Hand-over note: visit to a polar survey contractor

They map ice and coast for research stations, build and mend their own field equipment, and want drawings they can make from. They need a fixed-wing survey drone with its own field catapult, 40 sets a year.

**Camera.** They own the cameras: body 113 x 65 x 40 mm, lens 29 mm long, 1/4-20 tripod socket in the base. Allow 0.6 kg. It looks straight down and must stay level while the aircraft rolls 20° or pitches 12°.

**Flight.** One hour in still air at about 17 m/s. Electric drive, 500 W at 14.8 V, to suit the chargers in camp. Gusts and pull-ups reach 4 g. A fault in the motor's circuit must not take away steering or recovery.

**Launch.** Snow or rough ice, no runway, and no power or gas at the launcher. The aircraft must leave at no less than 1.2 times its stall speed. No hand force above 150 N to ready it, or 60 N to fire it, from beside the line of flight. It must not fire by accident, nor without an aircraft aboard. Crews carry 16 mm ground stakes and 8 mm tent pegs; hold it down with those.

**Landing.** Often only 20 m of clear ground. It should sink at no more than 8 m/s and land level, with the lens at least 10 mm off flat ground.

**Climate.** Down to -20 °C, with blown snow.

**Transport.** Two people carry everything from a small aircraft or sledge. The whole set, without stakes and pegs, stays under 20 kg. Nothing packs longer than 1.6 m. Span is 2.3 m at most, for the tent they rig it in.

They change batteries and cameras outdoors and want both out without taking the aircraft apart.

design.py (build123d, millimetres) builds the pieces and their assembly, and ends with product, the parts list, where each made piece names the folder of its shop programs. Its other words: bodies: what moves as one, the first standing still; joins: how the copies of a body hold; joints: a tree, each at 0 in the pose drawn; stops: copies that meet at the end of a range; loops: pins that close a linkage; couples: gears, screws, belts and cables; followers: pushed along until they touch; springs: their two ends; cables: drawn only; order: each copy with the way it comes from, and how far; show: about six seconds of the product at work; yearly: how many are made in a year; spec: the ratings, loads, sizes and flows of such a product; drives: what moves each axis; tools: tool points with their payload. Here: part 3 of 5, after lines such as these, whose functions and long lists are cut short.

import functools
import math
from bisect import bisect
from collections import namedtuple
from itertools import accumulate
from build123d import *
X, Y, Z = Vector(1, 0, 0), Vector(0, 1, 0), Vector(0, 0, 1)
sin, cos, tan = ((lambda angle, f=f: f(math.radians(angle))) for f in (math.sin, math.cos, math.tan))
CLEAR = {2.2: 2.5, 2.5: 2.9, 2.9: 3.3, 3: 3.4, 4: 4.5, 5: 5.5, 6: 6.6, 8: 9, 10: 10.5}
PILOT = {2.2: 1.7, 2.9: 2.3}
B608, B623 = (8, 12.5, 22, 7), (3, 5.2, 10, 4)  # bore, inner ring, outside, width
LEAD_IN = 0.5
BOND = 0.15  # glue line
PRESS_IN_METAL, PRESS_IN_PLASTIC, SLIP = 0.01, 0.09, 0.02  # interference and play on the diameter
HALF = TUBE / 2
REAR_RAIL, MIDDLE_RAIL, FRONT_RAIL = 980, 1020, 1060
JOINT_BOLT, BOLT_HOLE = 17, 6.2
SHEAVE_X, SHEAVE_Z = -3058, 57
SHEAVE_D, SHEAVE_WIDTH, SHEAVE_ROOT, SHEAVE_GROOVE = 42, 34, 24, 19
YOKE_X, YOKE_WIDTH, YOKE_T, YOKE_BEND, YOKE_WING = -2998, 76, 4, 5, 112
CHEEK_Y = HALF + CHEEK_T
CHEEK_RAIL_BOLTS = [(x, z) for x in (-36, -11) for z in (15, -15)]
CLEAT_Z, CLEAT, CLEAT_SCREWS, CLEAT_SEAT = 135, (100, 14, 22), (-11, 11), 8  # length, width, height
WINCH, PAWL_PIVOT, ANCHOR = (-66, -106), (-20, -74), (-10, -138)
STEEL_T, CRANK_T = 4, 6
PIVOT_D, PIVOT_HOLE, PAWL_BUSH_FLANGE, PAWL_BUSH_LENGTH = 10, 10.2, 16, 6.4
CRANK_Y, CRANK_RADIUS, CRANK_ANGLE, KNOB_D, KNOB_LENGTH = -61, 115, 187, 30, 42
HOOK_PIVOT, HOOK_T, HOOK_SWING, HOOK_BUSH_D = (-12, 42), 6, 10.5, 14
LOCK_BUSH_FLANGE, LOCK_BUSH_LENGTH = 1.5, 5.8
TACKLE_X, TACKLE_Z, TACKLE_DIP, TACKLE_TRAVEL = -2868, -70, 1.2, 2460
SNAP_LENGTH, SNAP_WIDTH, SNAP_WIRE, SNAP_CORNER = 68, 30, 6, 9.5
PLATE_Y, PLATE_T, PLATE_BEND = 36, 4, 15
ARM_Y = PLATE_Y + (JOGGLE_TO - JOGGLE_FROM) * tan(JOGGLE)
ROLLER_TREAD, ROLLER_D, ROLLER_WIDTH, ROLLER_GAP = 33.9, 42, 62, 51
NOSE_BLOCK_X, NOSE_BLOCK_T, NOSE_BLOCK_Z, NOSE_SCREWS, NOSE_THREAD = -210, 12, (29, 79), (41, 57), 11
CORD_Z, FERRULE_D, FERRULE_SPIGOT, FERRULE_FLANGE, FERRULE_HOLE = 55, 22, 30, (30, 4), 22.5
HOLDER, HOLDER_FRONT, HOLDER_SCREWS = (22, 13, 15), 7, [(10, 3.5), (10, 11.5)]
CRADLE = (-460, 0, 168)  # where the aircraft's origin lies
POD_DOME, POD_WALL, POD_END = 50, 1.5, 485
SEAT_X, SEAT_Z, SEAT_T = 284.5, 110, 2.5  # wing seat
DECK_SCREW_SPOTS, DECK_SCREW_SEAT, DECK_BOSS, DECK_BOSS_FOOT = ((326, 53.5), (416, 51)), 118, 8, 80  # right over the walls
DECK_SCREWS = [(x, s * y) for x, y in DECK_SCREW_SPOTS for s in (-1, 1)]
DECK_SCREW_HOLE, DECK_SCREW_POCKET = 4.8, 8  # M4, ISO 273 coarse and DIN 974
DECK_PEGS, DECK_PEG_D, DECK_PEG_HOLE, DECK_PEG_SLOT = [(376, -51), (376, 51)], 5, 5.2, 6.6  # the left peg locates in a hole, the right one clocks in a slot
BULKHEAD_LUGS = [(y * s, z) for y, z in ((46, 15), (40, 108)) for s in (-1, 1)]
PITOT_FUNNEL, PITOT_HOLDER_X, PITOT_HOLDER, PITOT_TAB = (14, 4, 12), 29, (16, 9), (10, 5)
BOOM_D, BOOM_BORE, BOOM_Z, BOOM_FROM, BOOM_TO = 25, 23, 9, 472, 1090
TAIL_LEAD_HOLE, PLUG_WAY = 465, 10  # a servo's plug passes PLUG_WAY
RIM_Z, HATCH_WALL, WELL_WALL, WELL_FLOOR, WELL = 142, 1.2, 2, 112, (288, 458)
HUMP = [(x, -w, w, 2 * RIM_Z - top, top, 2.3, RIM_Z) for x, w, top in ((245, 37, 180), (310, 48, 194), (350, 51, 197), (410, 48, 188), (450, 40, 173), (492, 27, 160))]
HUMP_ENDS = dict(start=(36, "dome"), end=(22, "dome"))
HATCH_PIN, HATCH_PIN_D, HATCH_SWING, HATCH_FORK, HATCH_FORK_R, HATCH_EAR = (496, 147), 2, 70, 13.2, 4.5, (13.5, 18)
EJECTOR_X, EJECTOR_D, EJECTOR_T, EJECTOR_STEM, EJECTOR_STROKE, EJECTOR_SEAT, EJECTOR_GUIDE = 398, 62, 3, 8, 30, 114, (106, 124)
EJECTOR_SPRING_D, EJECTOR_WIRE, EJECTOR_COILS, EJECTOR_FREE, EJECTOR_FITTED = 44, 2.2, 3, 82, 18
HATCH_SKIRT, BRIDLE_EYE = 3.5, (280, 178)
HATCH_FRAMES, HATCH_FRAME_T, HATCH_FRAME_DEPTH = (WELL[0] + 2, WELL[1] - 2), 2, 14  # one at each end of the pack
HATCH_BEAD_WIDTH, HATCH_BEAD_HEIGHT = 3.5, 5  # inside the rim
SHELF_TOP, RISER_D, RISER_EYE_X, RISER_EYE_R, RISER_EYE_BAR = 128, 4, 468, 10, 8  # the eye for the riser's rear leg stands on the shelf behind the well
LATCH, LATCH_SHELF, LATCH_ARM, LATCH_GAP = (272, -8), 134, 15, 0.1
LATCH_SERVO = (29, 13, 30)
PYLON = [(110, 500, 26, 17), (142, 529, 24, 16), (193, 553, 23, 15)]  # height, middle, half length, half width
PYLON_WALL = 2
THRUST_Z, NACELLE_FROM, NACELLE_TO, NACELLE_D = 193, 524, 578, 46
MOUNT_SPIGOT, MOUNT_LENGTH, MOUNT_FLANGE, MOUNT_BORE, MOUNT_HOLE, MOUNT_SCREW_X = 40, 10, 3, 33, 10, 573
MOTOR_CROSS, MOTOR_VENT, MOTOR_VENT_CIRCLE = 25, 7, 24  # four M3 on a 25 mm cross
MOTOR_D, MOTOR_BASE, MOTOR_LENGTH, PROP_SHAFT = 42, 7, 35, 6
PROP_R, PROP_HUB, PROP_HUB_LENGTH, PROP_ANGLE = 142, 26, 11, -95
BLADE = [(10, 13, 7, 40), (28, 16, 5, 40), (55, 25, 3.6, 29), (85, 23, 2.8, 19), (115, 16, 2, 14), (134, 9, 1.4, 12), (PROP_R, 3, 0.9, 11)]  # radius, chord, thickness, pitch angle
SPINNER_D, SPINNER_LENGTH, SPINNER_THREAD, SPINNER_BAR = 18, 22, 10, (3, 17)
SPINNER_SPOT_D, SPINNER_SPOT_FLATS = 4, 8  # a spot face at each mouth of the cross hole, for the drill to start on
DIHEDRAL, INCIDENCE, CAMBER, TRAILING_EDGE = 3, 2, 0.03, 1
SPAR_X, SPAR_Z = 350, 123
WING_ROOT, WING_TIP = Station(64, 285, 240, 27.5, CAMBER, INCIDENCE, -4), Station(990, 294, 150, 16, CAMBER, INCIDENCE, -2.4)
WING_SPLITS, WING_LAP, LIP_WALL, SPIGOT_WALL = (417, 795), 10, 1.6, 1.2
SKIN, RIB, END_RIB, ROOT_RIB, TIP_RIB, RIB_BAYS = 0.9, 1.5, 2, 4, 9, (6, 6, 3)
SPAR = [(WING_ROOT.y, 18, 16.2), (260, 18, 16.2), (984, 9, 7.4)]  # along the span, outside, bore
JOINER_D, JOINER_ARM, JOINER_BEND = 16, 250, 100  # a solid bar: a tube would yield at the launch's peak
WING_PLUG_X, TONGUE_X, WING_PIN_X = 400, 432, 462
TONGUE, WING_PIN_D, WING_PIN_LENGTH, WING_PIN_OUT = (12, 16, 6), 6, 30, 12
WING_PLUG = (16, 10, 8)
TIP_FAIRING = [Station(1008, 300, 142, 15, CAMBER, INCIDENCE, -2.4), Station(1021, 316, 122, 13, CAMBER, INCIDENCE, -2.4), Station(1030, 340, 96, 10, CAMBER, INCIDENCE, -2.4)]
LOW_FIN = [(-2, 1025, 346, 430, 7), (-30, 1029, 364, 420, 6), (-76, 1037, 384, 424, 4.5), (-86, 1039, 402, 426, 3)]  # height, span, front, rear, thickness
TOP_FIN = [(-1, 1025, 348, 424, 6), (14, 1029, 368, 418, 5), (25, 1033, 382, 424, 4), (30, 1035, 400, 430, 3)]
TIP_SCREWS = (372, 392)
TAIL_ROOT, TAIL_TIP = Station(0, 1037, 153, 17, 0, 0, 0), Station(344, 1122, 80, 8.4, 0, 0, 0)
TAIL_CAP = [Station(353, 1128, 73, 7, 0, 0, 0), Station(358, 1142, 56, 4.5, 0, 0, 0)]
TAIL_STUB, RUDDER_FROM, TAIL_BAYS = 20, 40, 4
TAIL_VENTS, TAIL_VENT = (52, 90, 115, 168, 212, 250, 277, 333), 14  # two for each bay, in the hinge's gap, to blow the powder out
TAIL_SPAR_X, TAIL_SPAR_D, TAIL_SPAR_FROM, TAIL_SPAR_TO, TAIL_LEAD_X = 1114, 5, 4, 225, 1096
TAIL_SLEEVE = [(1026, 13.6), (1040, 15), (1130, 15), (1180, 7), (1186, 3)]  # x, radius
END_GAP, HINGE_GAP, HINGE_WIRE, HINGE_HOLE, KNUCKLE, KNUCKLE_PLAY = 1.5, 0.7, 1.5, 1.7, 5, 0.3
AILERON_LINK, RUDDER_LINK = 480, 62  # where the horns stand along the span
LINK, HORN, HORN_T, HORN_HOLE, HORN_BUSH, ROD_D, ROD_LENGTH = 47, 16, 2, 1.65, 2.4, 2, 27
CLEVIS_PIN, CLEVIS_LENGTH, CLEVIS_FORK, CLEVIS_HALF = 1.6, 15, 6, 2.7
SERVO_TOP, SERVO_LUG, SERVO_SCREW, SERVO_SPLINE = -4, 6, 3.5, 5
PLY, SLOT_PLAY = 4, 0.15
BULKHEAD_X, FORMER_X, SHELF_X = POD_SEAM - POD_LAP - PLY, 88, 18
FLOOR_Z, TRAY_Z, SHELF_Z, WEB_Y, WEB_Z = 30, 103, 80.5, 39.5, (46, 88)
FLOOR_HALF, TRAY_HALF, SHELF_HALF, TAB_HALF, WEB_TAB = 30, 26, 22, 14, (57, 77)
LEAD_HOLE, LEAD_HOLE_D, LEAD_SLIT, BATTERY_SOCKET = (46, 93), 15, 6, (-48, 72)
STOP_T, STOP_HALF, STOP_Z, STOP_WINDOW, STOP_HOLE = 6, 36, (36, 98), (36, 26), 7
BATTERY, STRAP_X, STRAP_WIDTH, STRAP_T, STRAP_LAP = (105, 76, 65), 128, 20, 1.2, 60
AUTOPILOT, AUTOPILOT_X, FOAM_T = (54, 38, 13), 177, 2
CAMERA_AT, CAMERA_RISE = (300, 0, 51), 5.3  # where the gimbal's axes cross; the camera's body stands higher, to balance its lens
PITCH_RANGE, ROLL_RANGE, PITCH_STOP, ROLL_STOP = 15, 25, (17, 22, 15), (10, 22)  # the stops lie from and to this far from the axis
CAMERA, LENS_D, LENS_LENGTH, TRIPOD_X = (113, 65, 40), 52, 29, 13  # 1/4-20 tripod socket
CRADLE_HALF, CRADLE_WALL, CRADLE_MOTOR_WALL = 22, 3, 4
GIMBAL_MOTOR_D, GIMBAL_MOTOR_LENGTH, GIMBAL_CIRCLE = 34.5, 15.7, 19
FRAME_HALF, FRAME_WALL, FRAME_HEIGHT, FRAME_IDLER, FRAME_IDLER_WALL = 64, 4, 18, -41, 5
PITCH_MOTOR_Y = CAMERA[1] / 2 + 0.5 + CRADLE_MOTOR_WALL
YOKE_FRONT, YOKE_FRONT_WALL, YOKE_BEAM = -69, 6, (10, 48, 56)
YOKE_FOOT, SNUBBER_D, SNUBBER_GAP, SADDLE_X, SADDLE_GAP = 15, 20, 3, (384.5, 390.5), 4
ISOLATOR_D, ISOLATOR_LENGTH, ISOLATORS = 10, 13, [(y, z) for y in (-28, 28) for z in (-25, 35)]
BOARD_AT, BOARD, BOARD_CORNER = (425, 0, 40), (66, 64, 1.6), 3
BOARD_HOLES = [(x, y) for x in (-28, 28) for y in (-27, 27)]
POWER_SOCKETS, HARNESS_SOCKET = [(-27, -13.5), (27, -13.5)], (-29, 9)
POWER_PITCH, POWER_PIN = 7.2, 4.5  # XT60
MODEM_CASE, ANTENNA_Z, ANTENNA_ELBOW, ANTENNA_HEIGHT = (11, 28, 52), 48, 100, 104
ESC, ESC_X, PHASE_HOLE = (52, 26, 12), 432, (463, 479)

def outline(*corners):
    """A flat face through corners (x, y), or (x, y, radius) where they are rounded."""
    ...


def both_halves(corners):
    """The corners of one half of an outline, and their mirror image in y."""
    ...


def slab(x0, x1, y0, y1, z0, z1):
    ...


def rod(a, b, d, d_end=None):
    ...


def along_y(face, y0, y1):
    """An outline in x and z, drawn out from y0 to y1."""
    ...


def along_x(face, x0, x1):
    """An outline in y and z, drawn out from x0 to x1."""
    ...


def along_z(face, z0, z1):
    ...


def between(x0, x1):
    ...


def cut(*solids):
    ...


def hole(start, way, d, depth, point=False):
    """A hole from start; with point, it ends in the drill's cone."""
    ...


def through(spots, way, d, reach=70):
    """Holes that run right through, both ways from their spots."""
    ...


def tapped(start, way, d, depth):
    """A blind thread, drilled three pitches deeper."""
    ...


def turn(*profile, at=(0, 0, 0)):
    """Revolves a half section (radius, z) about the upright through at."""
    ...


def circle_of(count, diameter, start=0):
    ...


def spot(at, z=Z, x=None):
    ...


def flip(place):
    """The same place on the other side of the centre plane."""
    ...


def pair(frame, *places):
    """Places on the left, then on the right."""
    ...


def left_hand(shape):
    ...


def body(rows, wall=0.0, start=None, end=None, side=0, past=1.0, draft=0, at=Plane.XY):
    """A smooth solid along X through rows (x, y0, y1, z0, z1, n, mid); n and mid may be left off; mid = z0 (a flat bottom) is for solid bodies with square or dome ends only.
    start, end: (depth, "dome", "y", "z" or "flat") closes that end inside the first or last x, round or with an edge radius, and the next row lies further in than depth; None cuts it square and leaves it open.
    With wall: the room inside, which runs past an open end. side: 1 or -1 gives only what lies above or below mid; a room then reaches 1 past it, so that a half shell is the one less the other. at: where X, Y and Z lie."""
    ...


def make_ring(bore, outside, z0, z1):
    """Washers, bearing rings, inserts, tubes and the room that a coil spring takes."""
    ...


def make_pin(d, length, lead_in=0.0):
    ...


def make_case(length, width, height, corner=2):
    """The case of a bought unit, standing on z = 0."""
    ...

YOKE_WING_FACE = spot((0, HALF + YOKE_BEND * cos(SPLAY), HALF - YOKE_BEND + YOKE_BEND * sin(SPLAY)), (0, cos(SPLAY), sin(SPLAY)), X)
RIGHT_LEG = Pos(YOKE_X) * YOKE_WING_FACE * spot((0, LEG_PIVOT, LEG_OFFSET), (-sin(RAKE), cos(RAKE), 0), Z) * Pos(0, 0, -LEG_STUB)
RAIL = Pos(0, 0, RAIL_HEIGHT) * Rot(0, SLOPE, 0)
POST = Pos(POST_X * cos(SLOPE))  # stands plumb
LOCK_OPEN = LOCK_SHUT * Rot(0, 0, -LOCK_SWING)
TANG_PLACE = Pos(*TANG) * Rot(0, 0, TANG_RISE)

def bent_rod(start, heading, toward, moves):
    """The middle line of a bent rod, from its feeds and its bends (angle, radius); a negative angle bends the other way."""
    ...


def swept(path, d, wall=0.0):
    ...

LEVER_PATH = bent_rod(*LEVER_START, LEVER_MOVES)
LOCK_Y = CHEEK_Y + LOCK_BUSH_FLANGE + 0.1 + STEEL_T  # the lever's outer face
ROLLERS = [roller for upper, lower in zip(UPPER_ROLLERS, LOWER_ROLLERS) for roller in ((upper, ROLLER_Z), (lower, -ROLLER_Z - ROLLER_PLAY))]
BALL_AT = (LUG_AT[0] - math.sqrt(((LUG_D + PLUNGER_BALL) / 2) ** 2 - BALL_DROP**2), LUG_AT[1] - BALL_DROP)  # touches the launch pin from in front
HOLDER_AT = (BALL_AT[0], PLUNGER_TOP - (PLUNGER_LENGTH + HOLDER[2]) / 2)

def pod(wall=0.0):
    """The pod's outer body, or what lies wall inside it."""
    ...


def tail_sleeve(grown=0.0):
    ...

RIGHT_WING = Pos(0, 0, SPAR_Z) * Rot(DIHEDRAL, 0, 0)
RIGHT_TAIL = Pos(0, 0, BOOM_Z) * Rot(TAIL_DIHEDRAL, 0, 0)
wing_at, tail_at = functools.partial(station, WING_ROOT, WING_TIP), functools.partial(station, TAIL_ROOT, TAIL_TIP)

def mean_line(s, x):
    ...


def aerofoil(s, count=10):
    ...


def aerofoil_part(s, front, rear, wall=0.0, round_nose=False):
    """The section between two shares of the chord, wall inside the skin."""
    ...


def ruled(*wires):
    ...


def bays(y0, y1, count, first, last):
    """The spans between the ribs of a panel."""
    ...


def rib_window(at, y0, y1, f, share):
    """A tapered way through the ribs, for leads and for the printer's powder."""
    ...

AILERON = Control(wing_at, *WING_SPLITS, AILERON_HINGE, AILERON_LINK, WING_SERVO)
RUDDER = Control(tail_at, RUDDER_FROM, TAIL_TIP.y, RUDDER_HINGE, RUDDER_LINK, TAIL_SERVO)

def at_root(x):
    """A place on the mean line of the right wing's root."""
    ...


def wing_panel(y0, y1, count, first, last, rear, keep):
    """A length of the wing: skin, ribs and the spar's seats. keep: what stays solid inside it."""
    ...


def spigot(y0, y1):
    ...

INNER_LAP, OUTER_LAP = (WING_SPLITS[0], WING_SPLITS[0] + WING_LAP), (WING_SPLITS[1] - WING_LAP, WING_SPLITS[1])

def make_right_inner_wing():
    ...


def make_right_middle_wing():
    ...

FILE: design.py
@functools.cache
def make_right_outer_wing():
    keep = [slab(TIP_SCREWS[0] - 5, TIP_SCREWS[1] + 5, WING_TIP.y - TIP_RIB, WING_TIP.y + 2, -20, 20), slab(SPAR_X - 6.5, SPAR_X + 6.5, WING_TIP.y - 18, WING_TIP.y + 2, -20, 20)]
    with BuildPart() as panel:
        add(wing_panel(WING_SPLITS[1], WING_TIP.y, RIB_BAYS[2], END_RIB, END_RIB, lambda y: 0.91, keep))
        spigot(*OUTER_LAP)
        for x in TIP_SCREWS:
            hole(mean_line(WING_TIP, x), -Y, PILOT[2.2], TIP_RIB + 1)
    return panel.part


def fin(rows):
    return Solid.make_loft([Wire.make_ellipse((rear - front) / 2, thick / 2, Plane(((front + rear) / 2, y, z))) for z, y, front, rear, thick in rows])


TIP_SCREW_SEAT = 3


@functools.cache
def make_right_end_plate():
    with BuildPart() as plate:
        add(Solid.make_loft([aerofoil(s) for s in (WING_TIP, *TIP_FAIRING)]))
        cut(ruled(*(aerofoil_part(s, (front - s.lead) / s.chord, (TIP_SCREWS[0] - 5 - s.lead) / s.chord, 1.6) for s, front in ((WING_TIP._replace(y=WING_TIP.y - 1), 302), (TIP_FAIRING[1], 326)))))
        add([fin(LOW_FIN), fin(TOP_FIN)])
        for x in TIP_SCREWS:
            hole(mean_line(WING_TIP, x) - Y, Y, CLEAR[2.2], 10)
            hole(mean_line(WING_TIP, x) + Y * TIP_SCREW_SEAT, Y, 5, 50)
    return plate.part


@functools.cache
def make_right_aileron():
    return AILERON.surface()


@functools.cache
def make_right_wing_cover():
    return AILERON.cover()


def make_wing_spar():
    with BuildPart() as spar:
        turn(*((d / 2, y) for y, d, _ in SPAR), *((bore / 2, y) for y, _, bore in SPAR[::-1]))
    return spar.part


JOINER_STRAIGHT = JOINER_ARM - JOINER_BEND * tan(DIHEDRAL)
JOINER_MOVES = [JOINER_STRAIGHT, (2 * DIHEDRAL, JOINER_BEND), JOINER_STRAIGHT]
JOINER_START = ((0, -JOINER_ARM * cos(DIHEDRAL), JOINER_ARM * sin(DIHEDRAL)), (0, cos(DIHEDRAL), -sin(DIHEDRAL)), (0, sin(DIHEDRAL), cos(DIHEDRAL)))


def make_wing_joiner():
    return swept(bent_rod(*JOINER_START, JOINER_MOVES), JOINER_D)


def make_wing_plug():
    """Mates with its socket as the wing slides home; the cut corner keys it."""
    with BuildPart() as plug:
        add(slab(-WING_PLUG[0] / 2, WING_PLUG[0] / 2, -WING_PLUG[2] / 2, WING_PLUG[2] / 2, 0, WING_PLUG[1]))
        add(along_z(keyed(12, 4), -5, 0))
    return plug.part


def make_wing_socket():
    with BuildPart() as socket:
        add(slab(-WING_PLUG[0] / 2, WING_PLUG[0] / 2, -WING_PLUG[2] / 2, WING_PLUG[2] / 2, -WING_PLUG[1], 0))
        cut(along_z(keyed(12, 4, 0.2), -5.3, 0))
    return socket.part


# ================================================================ tail
def make_tail_root():
    """Bonded on the boom; its stubs set the V."""
    with BuildPart() as stub:
        add(ruled(aerofoil(tail_at(1)), aerofoil(tail_at(TAIL_STUB))))
    with BuildPart() as root:
        add(tail_sleeve())
        add([RIGHT_TAIL * stub.part, flip(RIGHT_TAIL) * left_hand(stub.part)])
        hole((TAIL_SLEEVE[0][0], 0, BOOM_Z), X, BOOM_D + 2 * BOND, BOOM_TO - TAIL_SLEEVE[0][0])
        hole((BOOM_TO, 0, BOOM_Z), X, BOOM_BORE - 3, 14)
        for frame, s in zip(pair(Location(), RIGHT_TAIL), (-1, 1)):
            cut(frame * rod((TAIL_SPAR_X, s * TAIL_SPAR_FROM, 0), (TAIL_SPAR_X, s * 30, 0), TAIL_SPAR_D + 2 * BOND), frame * rod((TAIL_LEAD_X - 4, s * 6, 0), (TAIL_LEAD_X - 10, s * 30, 0), PLUG_WAY))
    return root.part


@functools.cache
def make_right_tail_panel():
    with BuildPart() as room:
        add([ruled(*(aerofoil_part(tail_at(y), 4 / tail_at(y).chord, RUDDER.room_end(y), SKIN) for y in span)) for span in bays(TAIL_STUB, TAIL_TIP.y, TAIL_BAYS, END_RIB, RIB)])
        add(rib_window(tail_at, RUDDER_LINK + 15, TAIL_TIP.y - 10, 0.42, 0.55))
        cut(RUDDER.bay(1.5, -30, 30))
    with BuildPart() as panel:
        add(ruled(*(aerofoil(s) for s in (tail_at(TAIL_STUB), TAIL_TIP, *TAIL_CAP))))
        cut(room.part)
        RUDDER.fit()
        hole((TAIL_SPAR_X, TAIL_STUB - 1, 0), Y, TAIL_SPAR_D + 2 * BOND, TAIL_SPAR_TO - TAIL_STUB + 1)
        hole((TAIL_LEAD_X - 9, TAIL_STUB - 1, 0), Y, PLUG_WAY, 8)
        for y in TAIL_VENTS:
            cut(Pos(RUDDER.face(y), y) * slab(-3, 1.5, -TAIL_VENT / 2, TAIL_VENT / 2, 1.3 - RUDDER.radius(y), RUDDER.radius(y) - 1.3))
    return panel.part


@functools.cache
def make_right_ruddervator():
    return RUDDER.surface()


@functools.cache
def make_right_tail_cover():
    return RUDDER.cover()


def make_left_inner_wing():
    return left_hand(make_right_inner_wing())


def make_left_middle_wing():
    return left_hand(make_right_middle_wing())


def make_left_outer_wing():
    return left_hand(make_right_outer_wing())


def make_left_end_plate():
    return left_hand(make_right_end_plate())


def make_left_aileron():
    return left_hand(make_right_aileron())


def make_left_wing_cover():
    return left_hand(make_right_wing_cover())


def make_left_tail_panel():
    return left_hand(make_right_tail_panel())


def make_left_ruddervator():
    return left_hand(make_right_ruddervator())


def make_left_tail_cover():
    return left_hand(make_right_tail_cover())


AILERON_WIRE, RUDDER_WIRE = 375, 314


def make_aileron_wire():
    return make_pin(HINGE_WIRE, AILERON_WIRE)


def make_tail_wire():
    return make_pin(HINGE_WIRE, RUDDER_WIRE)


def make_clevis():
    """Screwed along the pushrod to set the surface's neutral. Pins and hinge together leave 1.1 degrees of play."""
    gap = HORN_T / 2 + 0.1
    with BuildPart() as clevis:
        extrude(outline((-2.2, -2.2, 2.1), (CLEVIS_FORK + 1.5, -2.2), (CLEVIS_FORK + 1.5, 2.2), (-2.2, 2.2, 2.1)), amount=CLEVIS_HALF, both=True)
        add(rod(X * CLEVIS_FORK, X * CLEVIS_LENGTH, 4))
        cut(slab(-3, CLEVIS_FORK, -3, 3, -gap, gap))
        through([(0, 0, 0)], Z, CLEVIS_PIN)
        hole(X * CLEVIS_LENGTH, -X, ROD_D, CLEVIS_LENGTH - CLEVIS_FORK - 1)
    return clevis.part


def make_clevis_pin():
    with BuildPart() as pin:
        turn((0, -2 * CLEVIS_HALF), (CLEVIS_PIN / 2, -2 * CLEVIS_HALF), (CLEVIS_PIN / 2, 0), (1.5, 0), (1.5, 1), (0, 1))
    return pin.part


def make_servo(size):
    """A flat servo; its output turns about z."""
    x0, x1, middle = size.offset - size.length, size.offset, SERVO_TOP - size.height / 2
    with BuildPart() as servo:
        add(slab(x0, x1, -size.thick / 2, size.thick / 2, SERVO_TOP - size.height, SERVO_TOP))
        fillet(servo.edges().filter_by(Axis.Z), 1.5)
        add(slab(x0 - SERVO_LUG, x1 + SERVO_LUG, -1, 1, middle - 4, middle + 4))
        through([(x, 0, middle) for x in (x0 - SERVO_SCREW, x1 + SERVO_SCREW)], Y, 2.3)
        hole(Z * SERVO_TOP, -Z, SERVO_SPLINE + 0.1, 4)
    return servo.part


def make_servo_arm(length=HORN, pierced=True):
    """The servo's output: splined shaft and arm."""
    with BuildPart() as arm:
        extrude(outline((-4, -4, 3.5), (length + 2.5, -2.5, 2), (length + 2.5, 2.5, 2), (-4, 4, 3.5)), amount=HORN_T / 2, both=True)
        add([rod(Z * (SERVO_TOP + 0.1), (0, 0, 0), 6.4), rod(Z * (SERVO_TOP - 3.9), (0, 0, 0), SERVO_SPLINE)])
        if pierced:
            through([X * length], Z, HORN_HOLE)
    return arm.part


# ================================================================ deck, hatch and drive
@functools.cache
def hump(wall=0.0):
    return body(HUMP, wall, side=1, **HUMP_ENDS)


def under_hump(wall, z0, z1):
    """The hump's plan, wall inside it, from z0 to z1."""
    rim = hump(wall).faces().sort_by(Axis.Z)[0]
    return Solid.extrude(Pos(0, 0, z0 - rim.center().Z) * Face(rim.outer_wire()), Z * (z1 - z0))


def pylon(wall=0.0):
    return Solid.make_loft([Wire.make_ellipse(length - wall, width - wall, Plane((x, 0, z + wall * (k == 0)))) for k, (z, x, length, width) in enumerate(PYLON)])


def nacelle(wall=0.0):
    r, nose = NACELLE_D / 2 - wall, NACELLE_FROM + wall
    with BuildPart() as cowl:
        with BuildSketch(Plane.XY.offset(THRUST_Z)):
            with Locations((NACELLE_TO - 14, 0)):
                Ellipse(NACELLE_TO - 14 - nose, r)
            add(outline((nose - 1, 0), (NACELLE_TO - 14, 0), (NACELLE_TO - 14, r + 1), (nose - 1, r + 1)), mode=Mode.INTERSECT)
            add(outline((NACELLE_TO - 14, 0), (NACELLE_TO + wall, 0), (NACELLE_TO + wall, r), (NACELLE_TO - 14, r)))
        revolve(axis=Axis(Z * THRUST_Z, X))
    return cowl.part


def across_deck(section, y):
    """One section of the wing's root, carried across the pod."""
    return ruled(*(frame * section(WING_ROOT._replace(y=s * y)) for frame, s in zip(pair(Location(), RIGHT_WING), (-1, 1))))


LATCH_SERVO_Y = LATCH[1] + LATCH_SERVO[0] / 2 - LATCH_SERVO[1] / 2
LATCH_SCREWS = [(LATCH[0], LATCH_SERVO_Y + s * (LATCH_SERVO[0] / 2 + SERVO_SCREW)) for s in (-1, 1)]
EJECTOR_PILOT, EJECTOR_TOP = EJECTOR_SPRING_D - 2 * EJECTOR_WIRE - 0.8, EJECTOR_SEAT + EJECTOR_FITTED + EJECTOR_T
EJECTOR_END = EJECTOR_GUIDE[0] - EJECTOR_STROKE
LOCK_SEAT = 6  # of the wing screw's head, over the mean line
MOUNT_SCREWS = [spot((MOUNT_SCREW_X, y, THRUST_Z + z), (0, y, z), X) for y, z in circle_of(3, NACELLE_D - 1, 90)]


def make_deck():
    """The wing's centre section, with the parachute's well and the motor's pylon."""
    sides = list(zip(pair(Location(), RIGHT_WING), (-1, 1)))
    tunnel = along_y(outline((SPAR_X - 11, 100), (SPAR_X + 11, 100), (SPAR_X + 11, SPAR_Z + 13.5, 8), (SPAR_X - 11, SPAR_Z + 13.5, 8)), -80, 80)

    def at_sides(x, shape):
        return [frame * (at_root(x) * shape if s > 0 else left_hand(at_root(x) * shape)) for frame, s in sides]

    with BuildPart() as pockets:
        add(across_deck(lambda s: aerofoil_part(s, 0.02, 0.86, 1.5), WING_ROOT.y + 2))
        cut(under_hump(0, 100, 150), tunnel, slab(440, 520, -22, 22, 100, 150))
        cut(*(slab(x - 7, max(x + 7, SPAR_X), -80, 80, 100, 150) for x, _ in DECK_SCREW_SPOTS))
        cut(*at_sides(WING_PLUG_X, slab(-10, 10, -30, 5, -20, 20)), *at_sides(TONGUE_X, slab(-9, 9, -30, 5, -20, 20)), *at_sides(WING_PIN_X, slab(-5.5, 5.5, -45, 5, -20, 20)))
    with BuildPart() as well:
        add(under_hump(WELL_WALL, WELL_FLOOR, RIM_Z + 1))
        cut(slab(0, WELL[0], -80, 80, 100, LATCH_SHELF), slab(WELL[1], 600, -80, 80, 100, SHELF_TOP), slab(484, 600, -80, 80, 100, 150), tunnel)
        cut(slab(SPAR_X, EJECTOR_X + EJECTOR_D / 2 + 3, -80, 80, 100, EJECTOR_SEAT))
    with BuildPart() as deck:
        add(under_hump(0, SEAT_Z + 1, RIM_Z))
        cut(pod(-BOND) & between(200, SEAT_X + BOND))
        add(across_deck(aerofoil, WING_ROOT.y))
        add(pod() & along_y(outline((SEAT_X + 0.3, SEAT_Z), (POD_END + 5, SEAT_Z), (POD_END + 5, 117), (330, 122), (SEAT_X + 0.3, 122)), -80, 80))
        add([pylon(), nacelle()])
        add(slab(484, HATCH_PIN[0] + 11, -HATCH_EAR[1], HATCH_EAR[1], 120, RIM_Z))
        ear = outline((HATCH_PIN[0] - 5, RIM_Z - 1), (HATCH_PIN[0] + 5, RIM_Z - 1), (HATCH_PIN[0] + 4, HATCH_PIN[1] + 4, 3.5), (HATCH_PIN[0] - 4, HATCH_PIN[1] + 4, 3.5))
        add([along_y(ear, *HATCH_EAR), along_y(ear, -HATCH_EAR[1], -HATCH_EAR[0])])
        cut(pockets.part, well.part)
        # the ejector's guide and its spring's seat
        add(Pos(EJECTOR_X) * slab(-7, 7, -7, 7, *EJECTOR_GUIDE))
        add(Pos(EJECTOR_X) * make_ring(EJECTOR_PILOT - 3, EJECTOR_PILOT, WELL_FLOOR, EJECTOR_SEAT + 3))
        cut(Pos(EJECTOR_X, 0, EJECTOR_GUIDE[0]) * make_case(EJECTOR_STEM + 0.5, EJECTOR_STEM + 0.5, RIM_Z - SEAT_Z, 0.5))
        # the eye for the riser's rear leg
        with Locations(Plane.YZ.offset(RISER_EYE_X) * Pos(0, SHELF_TOP)):
            Torus(RISER_EYE_R, RISER_EYE_BAR / 2)
        # the phase leads and the cooling air rise through the pylon
        cut(pylon(PYLON_WALL), nacelle((NACELLE_D - MOUNT_SPIGOT) / 2 - 0.1))
        cut(slab(PHASE_HOLE[0], 495, -9, 9, WELL_FLOOR, 124), slab(*PHASE_HOLE, -9, 9, SEAT_Z - 1, WELL_FLOOR + 1))
        for place in MOUNT_SCREWS:
            cut(place * rod(Z * -5, Z, CLEAR[3]), place * rod((0, 0, 0), Z * 3, 6.4))
        # the joiner lies in a slot from below; the riser's front leg loops round it in the middle
        r = JOINER_D / 2 + BOND
        for frame, s in sides:
            cut(frame * along_y(outline((SPAR_X - r, -30), (SPAR_X + r, -30), (SPAR_X + r, r, r), (SPAR_X - r, r, r)), *sorted((-s, s * 80))))
        cut(slab(SPAR_X - 15, SPAR_X + 15, -7, 7, SEAT_Z - 1, RIM_Z))
        # wing fittings
        cut(*at_sides(WING_PLUG_X, slab(-WING_PLUG[0] / 2 - BOND, WING_PLUG[0] / 2 + BOND, -WING_PLUG[1], 1, -WING_PLUG[2] / 2 - BOND, WING_PLUG[2] / 2 + BOND)))
        cut(*at_sides(WING_PLUG_X, slab(-6, 6, -15, -8, -20, 3)), *at_sides(WING_PIN_X, rod(Y * -(WING_PIN_OUT + 1), Y, WING_PIN_D + 0.2)))
        cut(*at_sides(TONGUE_X, slab(-TONGUE[0] / 2 - 0.3, TONGUE[0] / 2 + 0.3, -TONGUE[1] - 0.5, 1, -TONGUE[2] / 2 - 0.3, TONGUE[2] / 2 + 0.02)))
        cut(*at_sides(TONGUE_X, rod((0, -TONGUE[1] / 2, 0), (0, -TONGUE[1] / 2, 20), CLEAR[3])), *at_sides(TONGUE_X, rod((0, -TONGUE[1] / 2, LOCK_SEAT), (0, -TONGUE[1] / 2, 20), 6.4)))
        # pegs and screws to the pod
        add([Pos(x, y, SEAT_Z - 3.5) * make_pin(DECK_PEG_D, 5, LEAD_IN) for x, y in DECK_PEGS])
        for x, y in DECK_SCREWS:
            hole((x, y, SEAT_Z), Z, DECK_SCREW_HOLE, RIM_Z - SEAT_Z)
            hole((x, y, DECK_SCREW_SEAT), Z, DECK_SCREW_POCKET, RIM_Z - SEAT_Z)
        # latch servo and hinge pin
        cut(Pos(LATCH[0], LATCH_SERVO_Y) * slab(-LATCH_SERVO[1] / 2 - 0.3, LATCH_SERVO[1] / 2 + 0.3, -LATCH_SERVO[0] / 2 - 0.3, LATCH_SERVO[0] / 2 + 0.3, 100, RIM_Z))
        for x, y in LATCH_SCREWS:
            hole((x, y, LATCH_SHELF), -Z, PILOT[2.2], 6.6)
        through([(HATCH_PIN[0], 0, HATCH_PIN[1])], Y, HATCH_PIN_D + 0.1, reach=HATCH_EAR[1] + 1)
    return deck.part


LATCH_ARM_Z = RIM_Z - SERVO_TOP


def make_hatch():
    """Flies off whole. The latch holds its tongue down against 25 N, and the tongue's skirt keeps its open fork on the pin.
    Two frames and a bead along the rim keep its shape against the ejector's push.
    Thrown up by the pack, it swings off the pin, and its bridle draws the pilot chute out of the bag."""
    pin, slot_half = Pos(*HATCH_PIN), HATCH_PIN_D / 2 + 0.15
    tongue = slab(240, LATCH[0] - LATCH_ARM + 5, -40, 40, RIM_Z - HATCH_SKIRT, LATCH_ARM_Z - HORN_T / 2 - LATCH_GAP)
    bead_top = RIM_Z + HATCH_BEAD_HEIGHT
    with BuildPart() as room:
        add(hump(HATCH_WALL))
        cut(tongue, between(HATCH_PIN[0] - 13, HATCH_PIN[0]))
        cut(slab(HATCH_FRAMES[0], HATCH_PIN[0], -80, 80, RIM_Z - 2, bead_top) - under_hump(HATCH_WALL + HATCH_BEAD_WIDTH, RIM_Z - 3, bead_top + 1))
        cut(*(between(x - HATCH_FRAME_T / 2, x + HATCH_FRAME_T / 2) - hump(HATCH_WALL + HATCH_FRAME_DEPTH) for x in HATCH_FRAMES))
        cut(along_y(Pos(*BRIDLE_EYE) * (outline((-6, -6, 5), (6, -6, 5), (6, 30), (-6, 30)) - Face(Wire.make_circle(2))), -2, 2))
    with BuildPart() as hatch:
        add(hump())
        add(along_y(pin * outline((-12, -HATCH_FORK_R), (HATCH_FORK_R, -HATCH_FORK_R, HATCH_FORK_R), (HATCH_FORK_R, HATCH_FORK_R, HATCH_FORK_R), (-12, HATCH_FORK_R)), -HATCH_FORK, HATCH_FORK))
        cut(room.part)
        add(under_hump(WELL_WALL + 0.4, RIM_Z - HATCH_SKIRT, RIM_Z + 1) & tongue)
        cut(along_y(pin * outline((-slot_half, -slot_half, slot_half), (2, -slot_half), (6, -2), (6, 2), (2, slot_half), (-slot_half, slot_half, slot_half)), -HATCH_EAR[1], HATCH_EAR[1]))
    return hatch.part


def make_ejector():
    """Its spring presses with 60 N, and still 32 N at the end of the stroke: 1.4 J throw pack and hatch up at 2.7 m/s, over the propeller's tips."""
    under = EJECTOR_TOP - EJECTOR_T
    with BuildPart() as ejector:
        turn((0, EJECTOR_GUIDE[1]), (7, EJECTOR_GUIDE[1]), (EJECTOR_PILOT / 2 - 4, under), (EJECTOR_PILOT / 2 - 1.5, under), (EJECTOR_PILOT / 2 - 1.5, under - 3), (EJECTOR_PILOT / 2, under - 3),
             (EJECTOR_PILOT / 2, under), (EJECTOR_D / 2, under), (EJECTOR_D / 2, EJECTOR_TOP, 2), (0, EJECTOR_TOP))
        add(Pos(0, 0, EJECTOR_END) * make_case(EJECTOR_STEM, EJECTOR_STEM, EJECTOR_GUIDE[1] - EJECTOR_END, 1))
        chamfer(ejector.faces().sort_by(Axis.Z)[0].edges(), LEAD_IN)
        hole(Z * EJECTOR_END, Z, PILOT[2.9], 14)
    return ejector.part


def make_ejector_spring():
    return make_ring(EJECTOR_SPRING_D - 2 * EJECTOR_WIRE, EJECTOR_SPRING_D, 0, EJECTOR_FITTED)


def make_latch_servo():
    length, width, height = LATCH_SERVO
    with BuildPart() as servo:
        add(slab(-width / 2, width / 2, -width / 2, length - width / 2, SERVO_TOP - height, SERVO_TOP))
        fillet(servo.edges().filter_by(Axis.Z), 1.5)
        add(slab(-4, 4, -width / 2 - SERVO_LUG, length - width / 2 + SERVO_LUG, LATCH_SHELF - LATCH_ARM_Z, LATCH_SHELF - LATCH_ARM_Z + 2))
        through([(0, y - LATCH[1], 0) for _, y in LATCH_SCREWS], Z, 2.3)
        hole(Z * SERVO_TOP, -Z, SERVO_SPLINE + 0.1, 4)
    return servo.part


def make_parachute():
    """Canopy, lines and pilot chute, packed in their bag, between the ejector and the hatch."""
    with BuildPart() as pack:
        add(hump(HATCH_WALL) & along_z(outline(*both_halves([(WELL[0] + 6, 37, 8), (SPAR_X, 45, 40), (WELL[1] - 6, 34, 8)])), RIM_Z + 1, 250))
        add(along_z(outline(*both_halves([(WELL[0] + 8, 36, 10), (SPAR_X, 44, 40), (WELL[1] - 8, 33, 10)])), EJECTOR_SEAT + 1, RIM_Z + 2))
        cut(slab(SPAR_X - 13, SPAR_X + 13, -80, 80, 100, SPAR_Z + 14), slab(SPAR_X, EJECTOR_X + EJECTOR_D / 2 + 2, -80, 80, 100, EJECTOR_TOP))
    return pack.part


def make_motor_mount():
    with BuildPart() as mount:
        turn((0, 0), (MOUNT_BORE / 2, 0), (MOUNT_BORE / 2, -MOUNT_LENGTH), (MOUNT_SPIGOT / 2 - LEAD_IN, -MOUNT_LENGTH), (MOUNT_SPIGOT / 2, LEAD_IN - MOUNT_LENGTH),
             (MOUNT_SPIGOT / 2, 0), (NACELLE_D / 2, 0), (NACELLE_D / 2, MOUNT_FLANGE), (0, MOUNT_FLANGE))
        through([(0, 0, 0)], Z, MOUNT_HOLE)
        through(circle_of(4, MOTOR_CROSS), Z, CLEAR[3])
        through(circle_of(4, MOTOR_VENT_CIRCLE, 45), Z, MOTOR_VENT)
        for x, y in circle_of(3, MOUNT_SPIGOT + 2, 90):
            hole((x, y, MOUNT_SCREW_X - NACELLE_TO), -Vector(x, y).normalized(), 3, 6)
    return mount.part


def make_motor_stator():
    with BuildPart() as stator:
        turn((4, 0), (MOTOR_D / 2 - 3, 0), (MOTOR_D / 2, 3), (MOTOR_D / 2, MOTOR_BASE), (17, MOTOR_BASE), (17, MOTOR_LENGTH - 7), (4, MOTOR_LENGTH - 7))
        for x, y in circle_of(4, MOTOR_CROSS):
            hole((x, y, 0), Z, 3, 6.5)
    return stator.part


def make_motor_rotor():
    r, top = MOTOR_D / 2, MOTOR_LENGTH
    with BuildPart() as rotor:
        turn((0, 0.5), (3.97, 0.5), (3.97, top - 6.9), (17.5, top - 6.9), (17.5, MOTOR_BASE + 0.5), (r, MOTOR_BASE + 0.5), (r, top - 4), (10, top - 1), (10, top),
             (PROP_SHAFT / 2, top), (PROP_SHAFT / 2, top + PROP_HUB_LENGTH + 8), (0, top + PROP_HUB_LENGTH + 8))
        through([(x, y, top - 4) for x, y in circle_of(6, 28)], Z, 5.5, reach=3.5)
    return rotor.part


def make_propeller():
    """Three blades, 11 x 7 inch, pushing."""
    middle = Z * PROP_HUB_LENGTH / 2
    blade = Solid.make_loft([Wire.make_ellipse(chord / 2, thick / 2, Plane(middle + X * r, (0, cos(angle), -sin(angle)), X)) for r, chord, thick, angle in BLADE])
    with BuildPart() as propeller:
        add(make_pin(PROP_HUB, PROP_HUB_LENGTH))
        with PolarLocations(0, 3):
            add(blade)
        through([(0, 0, 0)], Z, PROP_SHAFT + 0.1)
    return propeller.part


SPINNER_PROFILE = [(SPINNER_D / 2, 0), (SPINNER_D / 2, 9, 12), (3, SPINNER_LENGTH, 3), (0, SPINNER_LENGTH)]


def make_spinner():
    """The propeller's nut; a bar through the cross hole tightens it."""
    with BuildPart() as spinner:
        turn((0, 0), *SPINNER_PROFILE)
        tapped((0, 0, 0), Z, PROP_SHAFT, SPINNER_THREAD)
        for out in (X, -X):
            hole(Z * SPINNER_BAR[1] + out * SPINNER_SPOT_FLATS / 2, out, SPINNER_SPOT_D, SPINNER_D / 2)
        through([Z * SPINNER_BAR[1]], X, SPINNER_BAR[0])
    return spinner.part


# ================================================================ frames and avionics
def slot(y0, y1, z0, z1):
    return outline(*((y + dy * SLOT_PLAY / 2, z + dz * SLOT_PLAY / 2) for y, dy, z, dz in ((y0, -1, z0, -1), (y1, 1, z0, -1), (y1, 1, z1, 1), (y0, -1, z1, 1))))


FRAME_SLOTS = [(-TAB_HALF, TAB_HALF, FLOOR_Z, FLOOR_Z + PLY), (-TAB_HALF, TAB_HALF, TRAY_Z, TRAY_Z + PLY), (WEB_Y, WEB_Y + PLY, *WEB_TAB)]


def make_main_bulkhead():
    """Carries the battery's frame in front and the gimbal behind. Finished looms are laid in through the slits."""
    with BuildPart() as frame:
        with BuildSketch():
            add(outline((-59, 5, 26), (59, 5, 26), (59, 121, 37), (-59, 121, 37)))
            add([slot(*s) for s in FRAME_SLOTS], mode=Mode.SUBTRACT)
            with Locations(*BULKHEAD_LUGS, *((y, CAMERA_AT[2] + z) for y, z in ISOLATORS)):
                Circle(CLEAR[3] / 2, mode=Mode.SUBTRACT)
            with Locations(*((s * LEAD_HOLE[0], LEAD_HOLE[1]) for s in (-1, 1))):
                Circle(LEAD_HOLE_D / 2, mode=Mode.SUBTRACT)
            with Locations(*((s * (LEAD_HOLE[0] + 10), LEAD_HOLE[1]) for s in (-1, 1))):
                Rectangle(20, LEAD_SLIT, mode=Mode.SUBTRACT)
            with Locations((0, CAMERA_AT[2])):
                Circle(SNUBBER_D / 2 + SNUBBER_GAP, mode=Mode.SUBTRACT)
            with Locations(BATTERY_SOCKET):
                Rectangle(POWER_PLUG[1] + 2 * BOND, POWER_PLUG[0] + 2 * BOND, mode=Mode.SUBTRACT)
        extrude(amount=PLY)
    return frame.part


def make_battery_stop():
    """Takes the battery's push at launch. The isolators' screw heads lie sunk in it, clear of the pouch."""
    with BuildPart() as stop:
        with BuildSketch():
            with Locations((0, sum(STOP_Z) / 2)):
                RectangleRounded(2 * STOP_HALF, STOP_Z[1] - STOP_Z[0], 4)
                RectangleRounded(*STOP_WINDOW, 6, mode=Mode.SUBTRACT)
            with Locations(*((y, CAMERA_AT[2] + z) for y, z in ISOLATORS if z > 0)):
                Circle(STOP_HOLE / 2, mode=Mode.SUBTRACT)
        extrude(amount=STOP_T)
    return stop.part


def make_nose_former():
    with BuildPart() as frame:
        with BuildSketch():
            add(outline((-48, 26, 32), (48, 26, 32), (48, TRAY_Z + PLY, 21), (-48, TRAY_Z + PLY, 21)))
            add([slot(*s) for s in (*FRAME_SLOTS, (-TAB_HALF, TAB_HALF, SHELF_Z, SHELF_Z + PLY))], mode=Mode.SUBTRACT)
            with Locations((0, 55)):
                RectangleRounded(56, 26, 10, mode=Mode.SUBTRACT)
        extrude(amount=PLY)
    return frame.part


def tabbed_plate(half, tab, window):
    """Spans from the nose former to the main bulkhead, with a tab in each."""
    x0, x1 = FORMER_X + PLY, BULKHEAD_X
    with BuildPart() as plate:
        with BuildSketch():
            add(outline(*both_halves([(FORMER_X, tab), (x0, tab), (x0, half), (x1, half), (x1, tab), (x1 + PLY, tab)])))
            with Locations((window[0], 0)):
                RectangleRounded(*window[1:], 6, mode=Mode.SUBTRACT)
        extrude(amount=PLY)
    return plate.part


def make_battery_floor():
    return tabbed_plate(FLOOR_HALF, TAB_HALF, (172, 44, 32))


def make_avionics_tray():
    return tabbed_plate(TRAY_HALF, TAB_HALF, (AUTOPILOT_X, 30, 20))


def make_side_web():
    return tabbed_plate((WEB_Z[1] - WEB_Z[0]) / 2, (WEB_TAB[1] - WEB_TAB[0]) / 2, (STRAP_X, 34, 20))

def make_nose_shelf():
    with BuildPart() as shelf:
        with BuildSketch():
            add(outline(*both_halves([(SHELF_X, 8, 4), (SHELF_X + 28, SHELF_HALF, 6), (FORMER_X, SHELF_HALF), (FORMER_X, TAB_HALF), (FORMER_X + PLY, TAB_HALF)])))
            with Locations((PITOT_HOLDER_X, 0)):
                Rectangle(PITOT_TAB[0] + SLOT_PLAY, PITOT_TAB[1] + SLOT_PLAY, mode=Mode.SUBTRACT)
        extrude(amount=PLY)
    return shelf.part


def make_damping_pad():
    return make_case(*AUTOPILOT[:2], FOAM_T, 4)


def make_battery_strap():
    half, low, high = BATTERY[1] / 2, FLOOR_Z + PLY, FLOOR_Z + PLY + BATTERY[2]

    def loop(t):
        return outline((-FLOOR_HALF - t / 2, FLOOR_Z - t), (FLOOR_HALF + t / 2, FLOOR_Z - t), (half + t, low - t / 2), (half + t, high + t), (-half - t, high + t), (-half - t, low - t / 2))

    with BuildPart() as strap:
        add(along_x(loop(STRAP_T), -STRAP_WIDTH / 2, STRAP_WIDTH / 2))
        add(slab(-STRAP_WIDTH / 2, STRAP_WIDTH / 2, -half - 2 * STRAP_T, -half, high - STRAP_LAP, high))
        cut(along_x(loop(0), -STRAP_WIDTH, STRAP_WIDTH))
    return strap.part


def make_power_board():
    with BuildPart() as board:
        with BuildSketch():
            RectangleRounded(*BOARD[:2], BOARD_CORNER)
            with Locations(*BOARD_HOLES):
                Circle(3.2 / 2, mode=Mode.SUBTRACT)
            with Locations(*((x, y + s * POWER_PITCH / 2) for x, y in POWER_SOCKETS for s in (-1, 1))):
                Circle(POWER_PIN / 2, mode=Mode.SUBTRACT)
        extrude(amount=BOARD[2])
    return board.part


def keyed(length, width, grown=0.0):
    x, y = length / 2 + grown, width / 2 + grown
    return outline((-x, -y), (x - width / 3, -y), (x, width / 3 - y), (x, y), (-x, y))


def make_socket(length, width, height):
    with BuildPart() as socket:
        extrude(keyed(length, width), amount=height)
        cut(along_z(keyed(length, width, -0.6), height / 2, height))
    return socket.part


def make_plug(length, width, height):
    with BuildPart() as plug:
        add([along_z(keyed(length, width, -0.6), height / 2, height), along_z(keyed(length, width), height, 1.5 * height)])
    return plug.part


POWER_PLUG, SERVO_PLUG, HARNESS_PLUG = (15.5, 8, 15), (7.9, 4.5, 6), (25.9, 4.5, 6)  # XT60; JST PH, 3 and 12 ways
SMA, SMA_LENGTH = 6.35, 8  # 1/4-36


def make_modem():
    with BuildPart() as modem:
        add(slab(-MODEM_CASE[0], 0, -MODEM_CASE[1] / 2, MODEM_CASE[1] / 2, -8, MODEM_CASE[2] - 8))
        add(rod((0, 0, 0), X * SMA_LENGTH, SMA))
    return modem.part


def make_antenna():
    with BuildPart() as antenna:
        add([rod((0, 0, 0), X * 12, 10), rod(X * 12, X * ANTENNA_ELBOW, 7)])
        turn((0, -6), (6, -6, 3), (6, 16), (4.5, ANTENNA_HEIGHT, 3), (0, ANTENNA_HEIGHT), at=X * ANTENNA_ELBOW)
        hole((0, 0, 0), X, SMA, SMA_LENGTH)
    return antenna.part


def make_push_switch():
    with BuildPart() as switch:
        turn((0, -14), (4.75, -14), (4.75, -4), (3.5, -4), (3.5, 3), (2, 3), (2, 8), (0, 8))
        add(slab(-3, 3, -0.3, 0.3, -19.1, -14))
    return switch.part


def make_panel_nut():
    with BuildPart() as nut:
        with BuildSketch():
            RegularPolygon(5, 6, major_radius=False)
            Circle(3.5, mode=Mode.SUBTRACT)
        extrude(amount=1.8)
    return nut.part


# ================================================================ camera gimbal
GIMBAL_HOLES = circle_of(3, GIMBAL_CIRCLE, 90)
HEAD_DEPTH, GIMBAL_PIN, IDLER_SEAT, TRIPOD_WAY = 2, 10, B623[2] + SLIP, 11
CRADLE_IDLER = -CAMERA[1] / 2 - CRADLE_WALL
FRAME_MOTOR_Y, FRAME_END = PITCH_MOTOR_Y + GIMBAL_MOTOR_LENGTH, FRAME_HALF + FRAME_WALL
# The motors' rotor faces and the idler bearings, about the point where the axes cross
PITCH_MOTOR, ROLL_MOTOR = spot(Y * PITCH_MOTOR_Y, Y, X), spot(X * FRAME_END, X, Y)
PITCH_IDLER, ROLL_IDLER = spot(Y * FRAME_IDLER, -Y), spot(X * YOKE_FRONT, -X)
ROTOR_SCREWS = [spot((x, y, HEAD_DEPTH - FRAME_WALL), -Z) for x, y in GIMBAL_HOLES]
STATOR_SCREWS = [Pos(x, y, GIMBAL_MOTOR_LENGTH + FRAME_WALL - HEAD_DEPTH) for x, y in GIMBAL_HOLES]


def motor_screw_holes(motor, screws):
    for place in screws:
        cut(motor * place * rod(Z * -3, Z, CLEAR[2.5]), motor * place * rod((0, 0, 0), Z * (HEAD_DEPTH + 0.2), 5.2))


def idler_seat(place, wall):
    """Reamed through. The 623 bearing goes in from outside until it meets the boss, and is bonded there."""
    cut(place * rod(-Z, Z * wall, IDLER_SEAT))


def idler_boss(place, length):
    """Reaches to the bearing's inner ring, and holds the pin."""
    add(place * rod(Z * -length, (0, 0, 0), 5 + 1.2 * length, 5))
    cut(place * rod(Z * (B623[3] - GIMBAL_PIN), Z, B623[0] + 0.2))


def stop_lug(span, height, angle):
    """Its underside meets a bar of that height, at span from the axis, when the two have turned by angle."""
    near, far = (Vector(s, height).rotate(Axis.Z, angle) for s in span)
    return outline((near.X, near.Y), (far.X, far.Y), (far.X, far.Y + 4), (near.X, far.Y + 4))


def make_camera_cradle():
    """The camera slides up into it from below. Its two lugs stop the pitch on the roll frame."""
    top, inner = CAMERA[2] / 2 + CAMERA_RISE, (-CAMERA[1] / 2, PITCH_MOTOR_Y - CRADLE_MOTOR_WALL)
    side = outline((-CRADLE_HALF, top + CRADLE_WALL), (-CRADLE_HALF, -15, 10), (CRADLE_HALF, -15, 8), (CRADLE_HALF, top + CRADLE_WALL))
    lug = along_y(stop_lug(PITCH_STOP[:2], PITCH_STOP[2], PITCH_RANGE), FRAME_IDLER - FRAME_IDLER_WALL + 1, CRADLE_IDLER)
    with BuildPart() as cradle:
        add(along_y(side, CRADLE_IDLER, PITCH_MOTOR_Y))
        cut(along_x(outline((inner[0] - 2, -16), (inner[1] + 2, -16), (inner[1], -14), (inner[1], top), (inner[0], top), (inner[0], -14)), -30, 30))
        cut(along_z(outline(*both_halves([(-14, 24, 6), (14, 24, 6)])), top - 1, top + 5))
        add([lug, lug.mirror(Plane.YZ)])
        idler_boss(PITCH_IDLER, CRADLE_IDLER - FRAME_IDLER)
        motor_screw_holes(PITCH_MOTOR, ROTOR_SCREWS)
        hole((TRIPOD_X, CRADLE_IDLER - 1, CAMERA_RISE), Y, 6.6, CRADLE_WALL + 2)
    return cradle.part


def make_roll_frame():
    outer, pad = (FRAME_IDLER - FRAME_IDLER_WALL, FRAME_MOTOR_Y + FRAME_WALL), PITCH_STOP[1] + 2
    with BuildPart() as frame:
        extrude(outline(*((x, y, 9) for x, y in ((-FRAME_END, outer[0]), (FRAME_END, outer[0]), (FRAME_END, outer[1]), (-FRAME_END, outer[1])))), amount=FRAME_HEIGHT / 2, both=True)
        extrude(outline(*((x, y, 5) for x, y in ((-FRAME_HALF, FRAME_IDLER), (FRAME_HALF, FRAME_IDLER), (FRAME_HALF, FRAME_MOTOR_Y), (-FRAME_HALF, FRAME_MOTOR_Y)))), amount=FRAME_HEIGHT, both=True, mode=Mode.SUBTRACT)
        add([rod(X * FRAME_HALF, X * FRAME_END, 29), rod(Y * FRAME_MOTOR_Y, Y * outer[1], 29), along_y(outline((-pad, 0), (pad, 0), (pad, PITCH_STOP[2], 1.5), (-pad, PITCH_STOP[2], 1.5)), outer[0], FRAME_IDLER),
             rod(X * -FRAME_END, X * (2.5 - FRAME_HALF), 9)])
        idler_boss(ROLL_IDLER, -FRAME_END - YOKE_FRONT)
        idler_seat(PITCH_IDLER, FRAME_IDLER_WALL)
        hole((TRIPOD_X, FRAME_IDLER, CAMERA_RISE), -Y, TRIPOD_WAY, FRAME_IDLER_WALL)
        motor_screw_holes(ROLL_MOTOR, ROTOR_SCREWS)
        motor_screw_holes(PITCH_MOTOR, STATOR_SCREWS)
    return frame.part


def make_gimbal_yoke():
    """In a landing its snubber meets the bulkhead and its rear foot the pod's saddle, so that the shock bypasses beam and isolators. Its two lugs stop the roll."""
    front, rear = YOKE_FRONT - YOKE_FRONT_WALL, FRAME_END + GIMBAL_MOTOR_LENGTH
    (half, low, high), foot = YOKE_BEAM, YOKE_FOOT
    lug = along_x(stop_lug(ROLL_STOP, FRAME_HEIGHT / 2, ROLL_RANGE), front, -FRAME_HALF)
    with BuildPart() as yoke:
        with BuildSketch(Plane.YZ.offset(front)):
            Circle(14)
            for y, z in ISOLATORS:
                SlotCenterPoint((y / 2, z / 2), (y, z), 12)
            add(outline((-half, 0), (half, 0), (half, high), (-half, high)))
        extrude(amount=YOKE_FRONT_WALL)
        add(along_x(outline((-foot, -foot, 14), (foot, -foot, 14), (foot, 10), (half, low - 16), (half, high), (-half, high), (-half, low - 16), (-foot, 10)), rear, rear + FRAME_WALL))
        add(along_y(outline((front, low - 10), (YOKE_FRONT, low - 10), (YOKE_FRONT + 10, low), (rear - 14, low), (rear, low - 14), (rear, high), (front, high)), -half, half))
        add([lug, left_hand(lug), along_y(outline((front, 0), (front, high), (front - 8, low - 8), (front - 8, 0)), -3, 3), rod(X * front, X * (BULKHEAD_X + 0.5 - CAMERA_AT[0]), SNUBBER_D)])
        hole(X * front, -X, SNUBBER_D - 6, 30)
        idler_seat(ROLL_IDLER, YOKE_FRONT_WALL)
        motor_screw_holes(ROLL_MOTOR, STATOR_SCREWS)
        for y, z in ISOLATORS:
            hole((front, y, z), X, CLEAR[3], YOKE_FRONT_WALL)
            hole((YOKE_FRONT, y, z), -X, 6.4, HEAD_DEPTH)
    return yoke.part


def make_gimbal_rotor():
    with BuildPart() as rotor:
        turn((0, 0), (GIMBAL_MOTOR_D / 2 - 1, 0), (GIMBAL_MOTOR_D / 2, 1), (GIMBAL_MOTOR_D / 2, 7.5), (3.97, 7.5), (3.97, 12), (0, 12))
        for x, y in GIMBAL_HOLES:
            hole((x, y, 0), Z, 2.5, 5)
    return rotor.part


def make_gimbal_stator():
    with BuildPart() as stator:
        turn((4, 7.6), (6, 7.6), (6, 8), (GIMBAL_MOTOR_D / 2, 8), (GIMBAL_MOTOR_D / 2, GIMBAL_MOTOR_LENGTH), (4, GIMBAL_MOTOR_LENGTH))
        for x, y in GIMBAL_HOLES:
            hole((x, y, GIMBAL_MOTOR_LENGTH), -Z, 2.5, 5)
    return stator.part


def make_isolator():
    with BuildPart() as isolator:
        r = ISOLATOR_D / 2
        turn((0, 0), (r, 0), (r, 3), (r - 1, ISOLATOR_LENGTH / 2), (r, ISOLATOR_LENGTH - 3), (r, ISOLATOR_LENGTH), (0, ISOLATOR_LENGTH))
        hole((0, 0, 0), Z, 3, 5)
        hole(Z * ISOLATOR_LENGTH, -Z, 3, 5)
    return isolator.part


def make_camera():
    low = -CAMERA[2] / 2
    with BuildPart() as camera:
        Box(*CAMERA)
        fillet(camera.edges(), 4)
        turn((0, low), (LENS_D / 2 + 2, low), (LENS_D / 2 + 2, low - 8), (LENS_D / 2, low - 8), (LENS_D / 2, low - LENS_LENGTH), (LENS_D / 2 - 4, low - LENS_LENGTH), (14, low - LENS_LENGTH + 4), (0, low - LENS_LENGTH + 2))
        hole((TRIPOD_X, -CAMERA[1] / 2, 0), Y, 6.35, 7)
    return camera.part


def make_tripod_screw():
    """A key reaches it through the pod's left wall; it backs out through the roll frame."""
    with BuildPart() as screw:
        turn((0, -8), (6.35 / 2, -8), (6.35 / 2, 0), (5, 0), (5, 3.5, 1), (0, 3.5))
        with BuildSketch(Plane.XY.offset(3.5)):
            RegularPolygon(2, 6, major_radius=False)
        extrude(amount=-2.5, mode=Mode.SUBTRACT)
    return screw.part


# ================================================================ where the copies stand
AIRCRAFT = RAIL * Pos(*CRADLE)
GIMBAL = AIRCRAFT * Pos(*CAMERA_AT)
WINGS, TAILS = pair(AIRCRAFT, RIGHT_WING), pair(AIRCRAFT, RIGHT_TAIL)
LEGS = pair(RAIL, RIGHT_LEG)
SIDES = ("left", "right")


def left_of(x, z, y, frame=RAIL):
    return frame * spot((x, -y, z), -Y, X)


def right_of(x, z, y, frame=RAIL):
    return frame * spot((x, y, z), Y, X)


def either_side(spots, y):
    return [place(x, z, y) for x, z in spots for place in (left_of, right_of)]


def over_and_under(*places):
    return [RAIL * turned * p for turned in (Location(), Rot(180, 0, 0)) for p in places]


def on_yoke(spot_on_wing, offset, out=Z):
    return pair(RAIL, Pos(YOKE_X) * YOKE_WING_FACE * spot((*spot_on_wing, offset), out, X))


def on_wings(*places):
    return pair(AIRCRAFT, *(RIGHT_WING * p for p in places))


def on_controls(places):
    """Left and right aileron, then left and right ruddervator."""
    return [q for frame, control in ((RIGHT_WING, AILERON), (RIGHT_TAIL, RUDDER)) for q in pair(AIRCRAFT, *(frame * control.frame * p for p in places(control)))]


RAIL_JOINTS = (-REAR_RAIL, -REAR_RAIL - MIDDLE_RAIL)
JOINT_BOLTS = [(x + s * JOINT_BOLT, 0) for x in RAIL_JOINTS for s in (1, -1)]
CHEEK_BOLTS = [*CHEEK_RAIL_BOLTS[:-1], HOOK_PIVOT]
SHEAVES = [(SHEAVE_X, s * SHEAVE_Z) for s in (1, -1)]
BEARINGS = [*either_side(ROLLERS, ROLLER_WIDTH / 2 - B608[3]), *either_side(SHEAVES, SHEAVE_WIDTH / 2 - B608[3])]
WINCH_FRAME = RAIL * spot((WINCH[0], 0, WINCH[1]), Y, (cos(CRANK_ANGLE), 0, sin(CRANK_ANGLE)))
CRANK = left_of(*WINCH, -CRANK_Y) * Rot(0, 0, CRANK_ANGLE)
KNOB = CRANK * Pos(CRANK_RADIUS, 0, CRANK_T)
HOOK = left_of(*HOOK_PIVOT, 0)
LEVER = HOOK * TANG_PLACE * Rot(-90, 0, 0)
GRIP = LEVER * spot(LEVER_PATH @ 1, LEVER_PATH % 1)
TACKLE = RAIL * Pos(TACKLE_X, 0, TACKLE_Z) * Rot(0, TACKLE_DIP, 0)
PULLEY = left_of(SNAP_LENGTH, 0, 0, TACKLE)
CLEAT_FRAME = POST * spot((HALF, 0, CLEAT_Z), X, Z)
NOSE_FACE = RAIL * spot((NOSE_BLOCK_X, 0, CORD_Z), -X)
HOLDERS = [RAIL * Pos(HOLDER_AT[0], s * (ARM_Y + PLATE_T + HOLDER[1] / 2), HOLDER_AT[1]) for s in (-1, 1)]
BALLS = [holder * Pos(0, 0, BALL_AT[1] - HOLDER_AT[1]) for holder in HOLDERS]
WASHER, WIDE_WASHER = 1.6, 1.2
PAWL_TOP, LOCK_TOP = CHEEK_Y + PAWL_BUSH_LENGTH, CHEEK_Y + LOCK_BUSH_LENGTH
INTERLOCK = left_of(0, 0, -LOCK_Y) * LOCK_OPEN

CONTROLS, SERVOS = on_controls(lambda c: [Location()]), on_controls(lambda c: [Pos(-LINK)])
LATCH_FRAME = AIRCRAFT * Pos(*LATCH, LATCH_ARM_Z)
HATCH_HINGE = left_of(*HATCH_PIN, 0, AIRCRAFT)
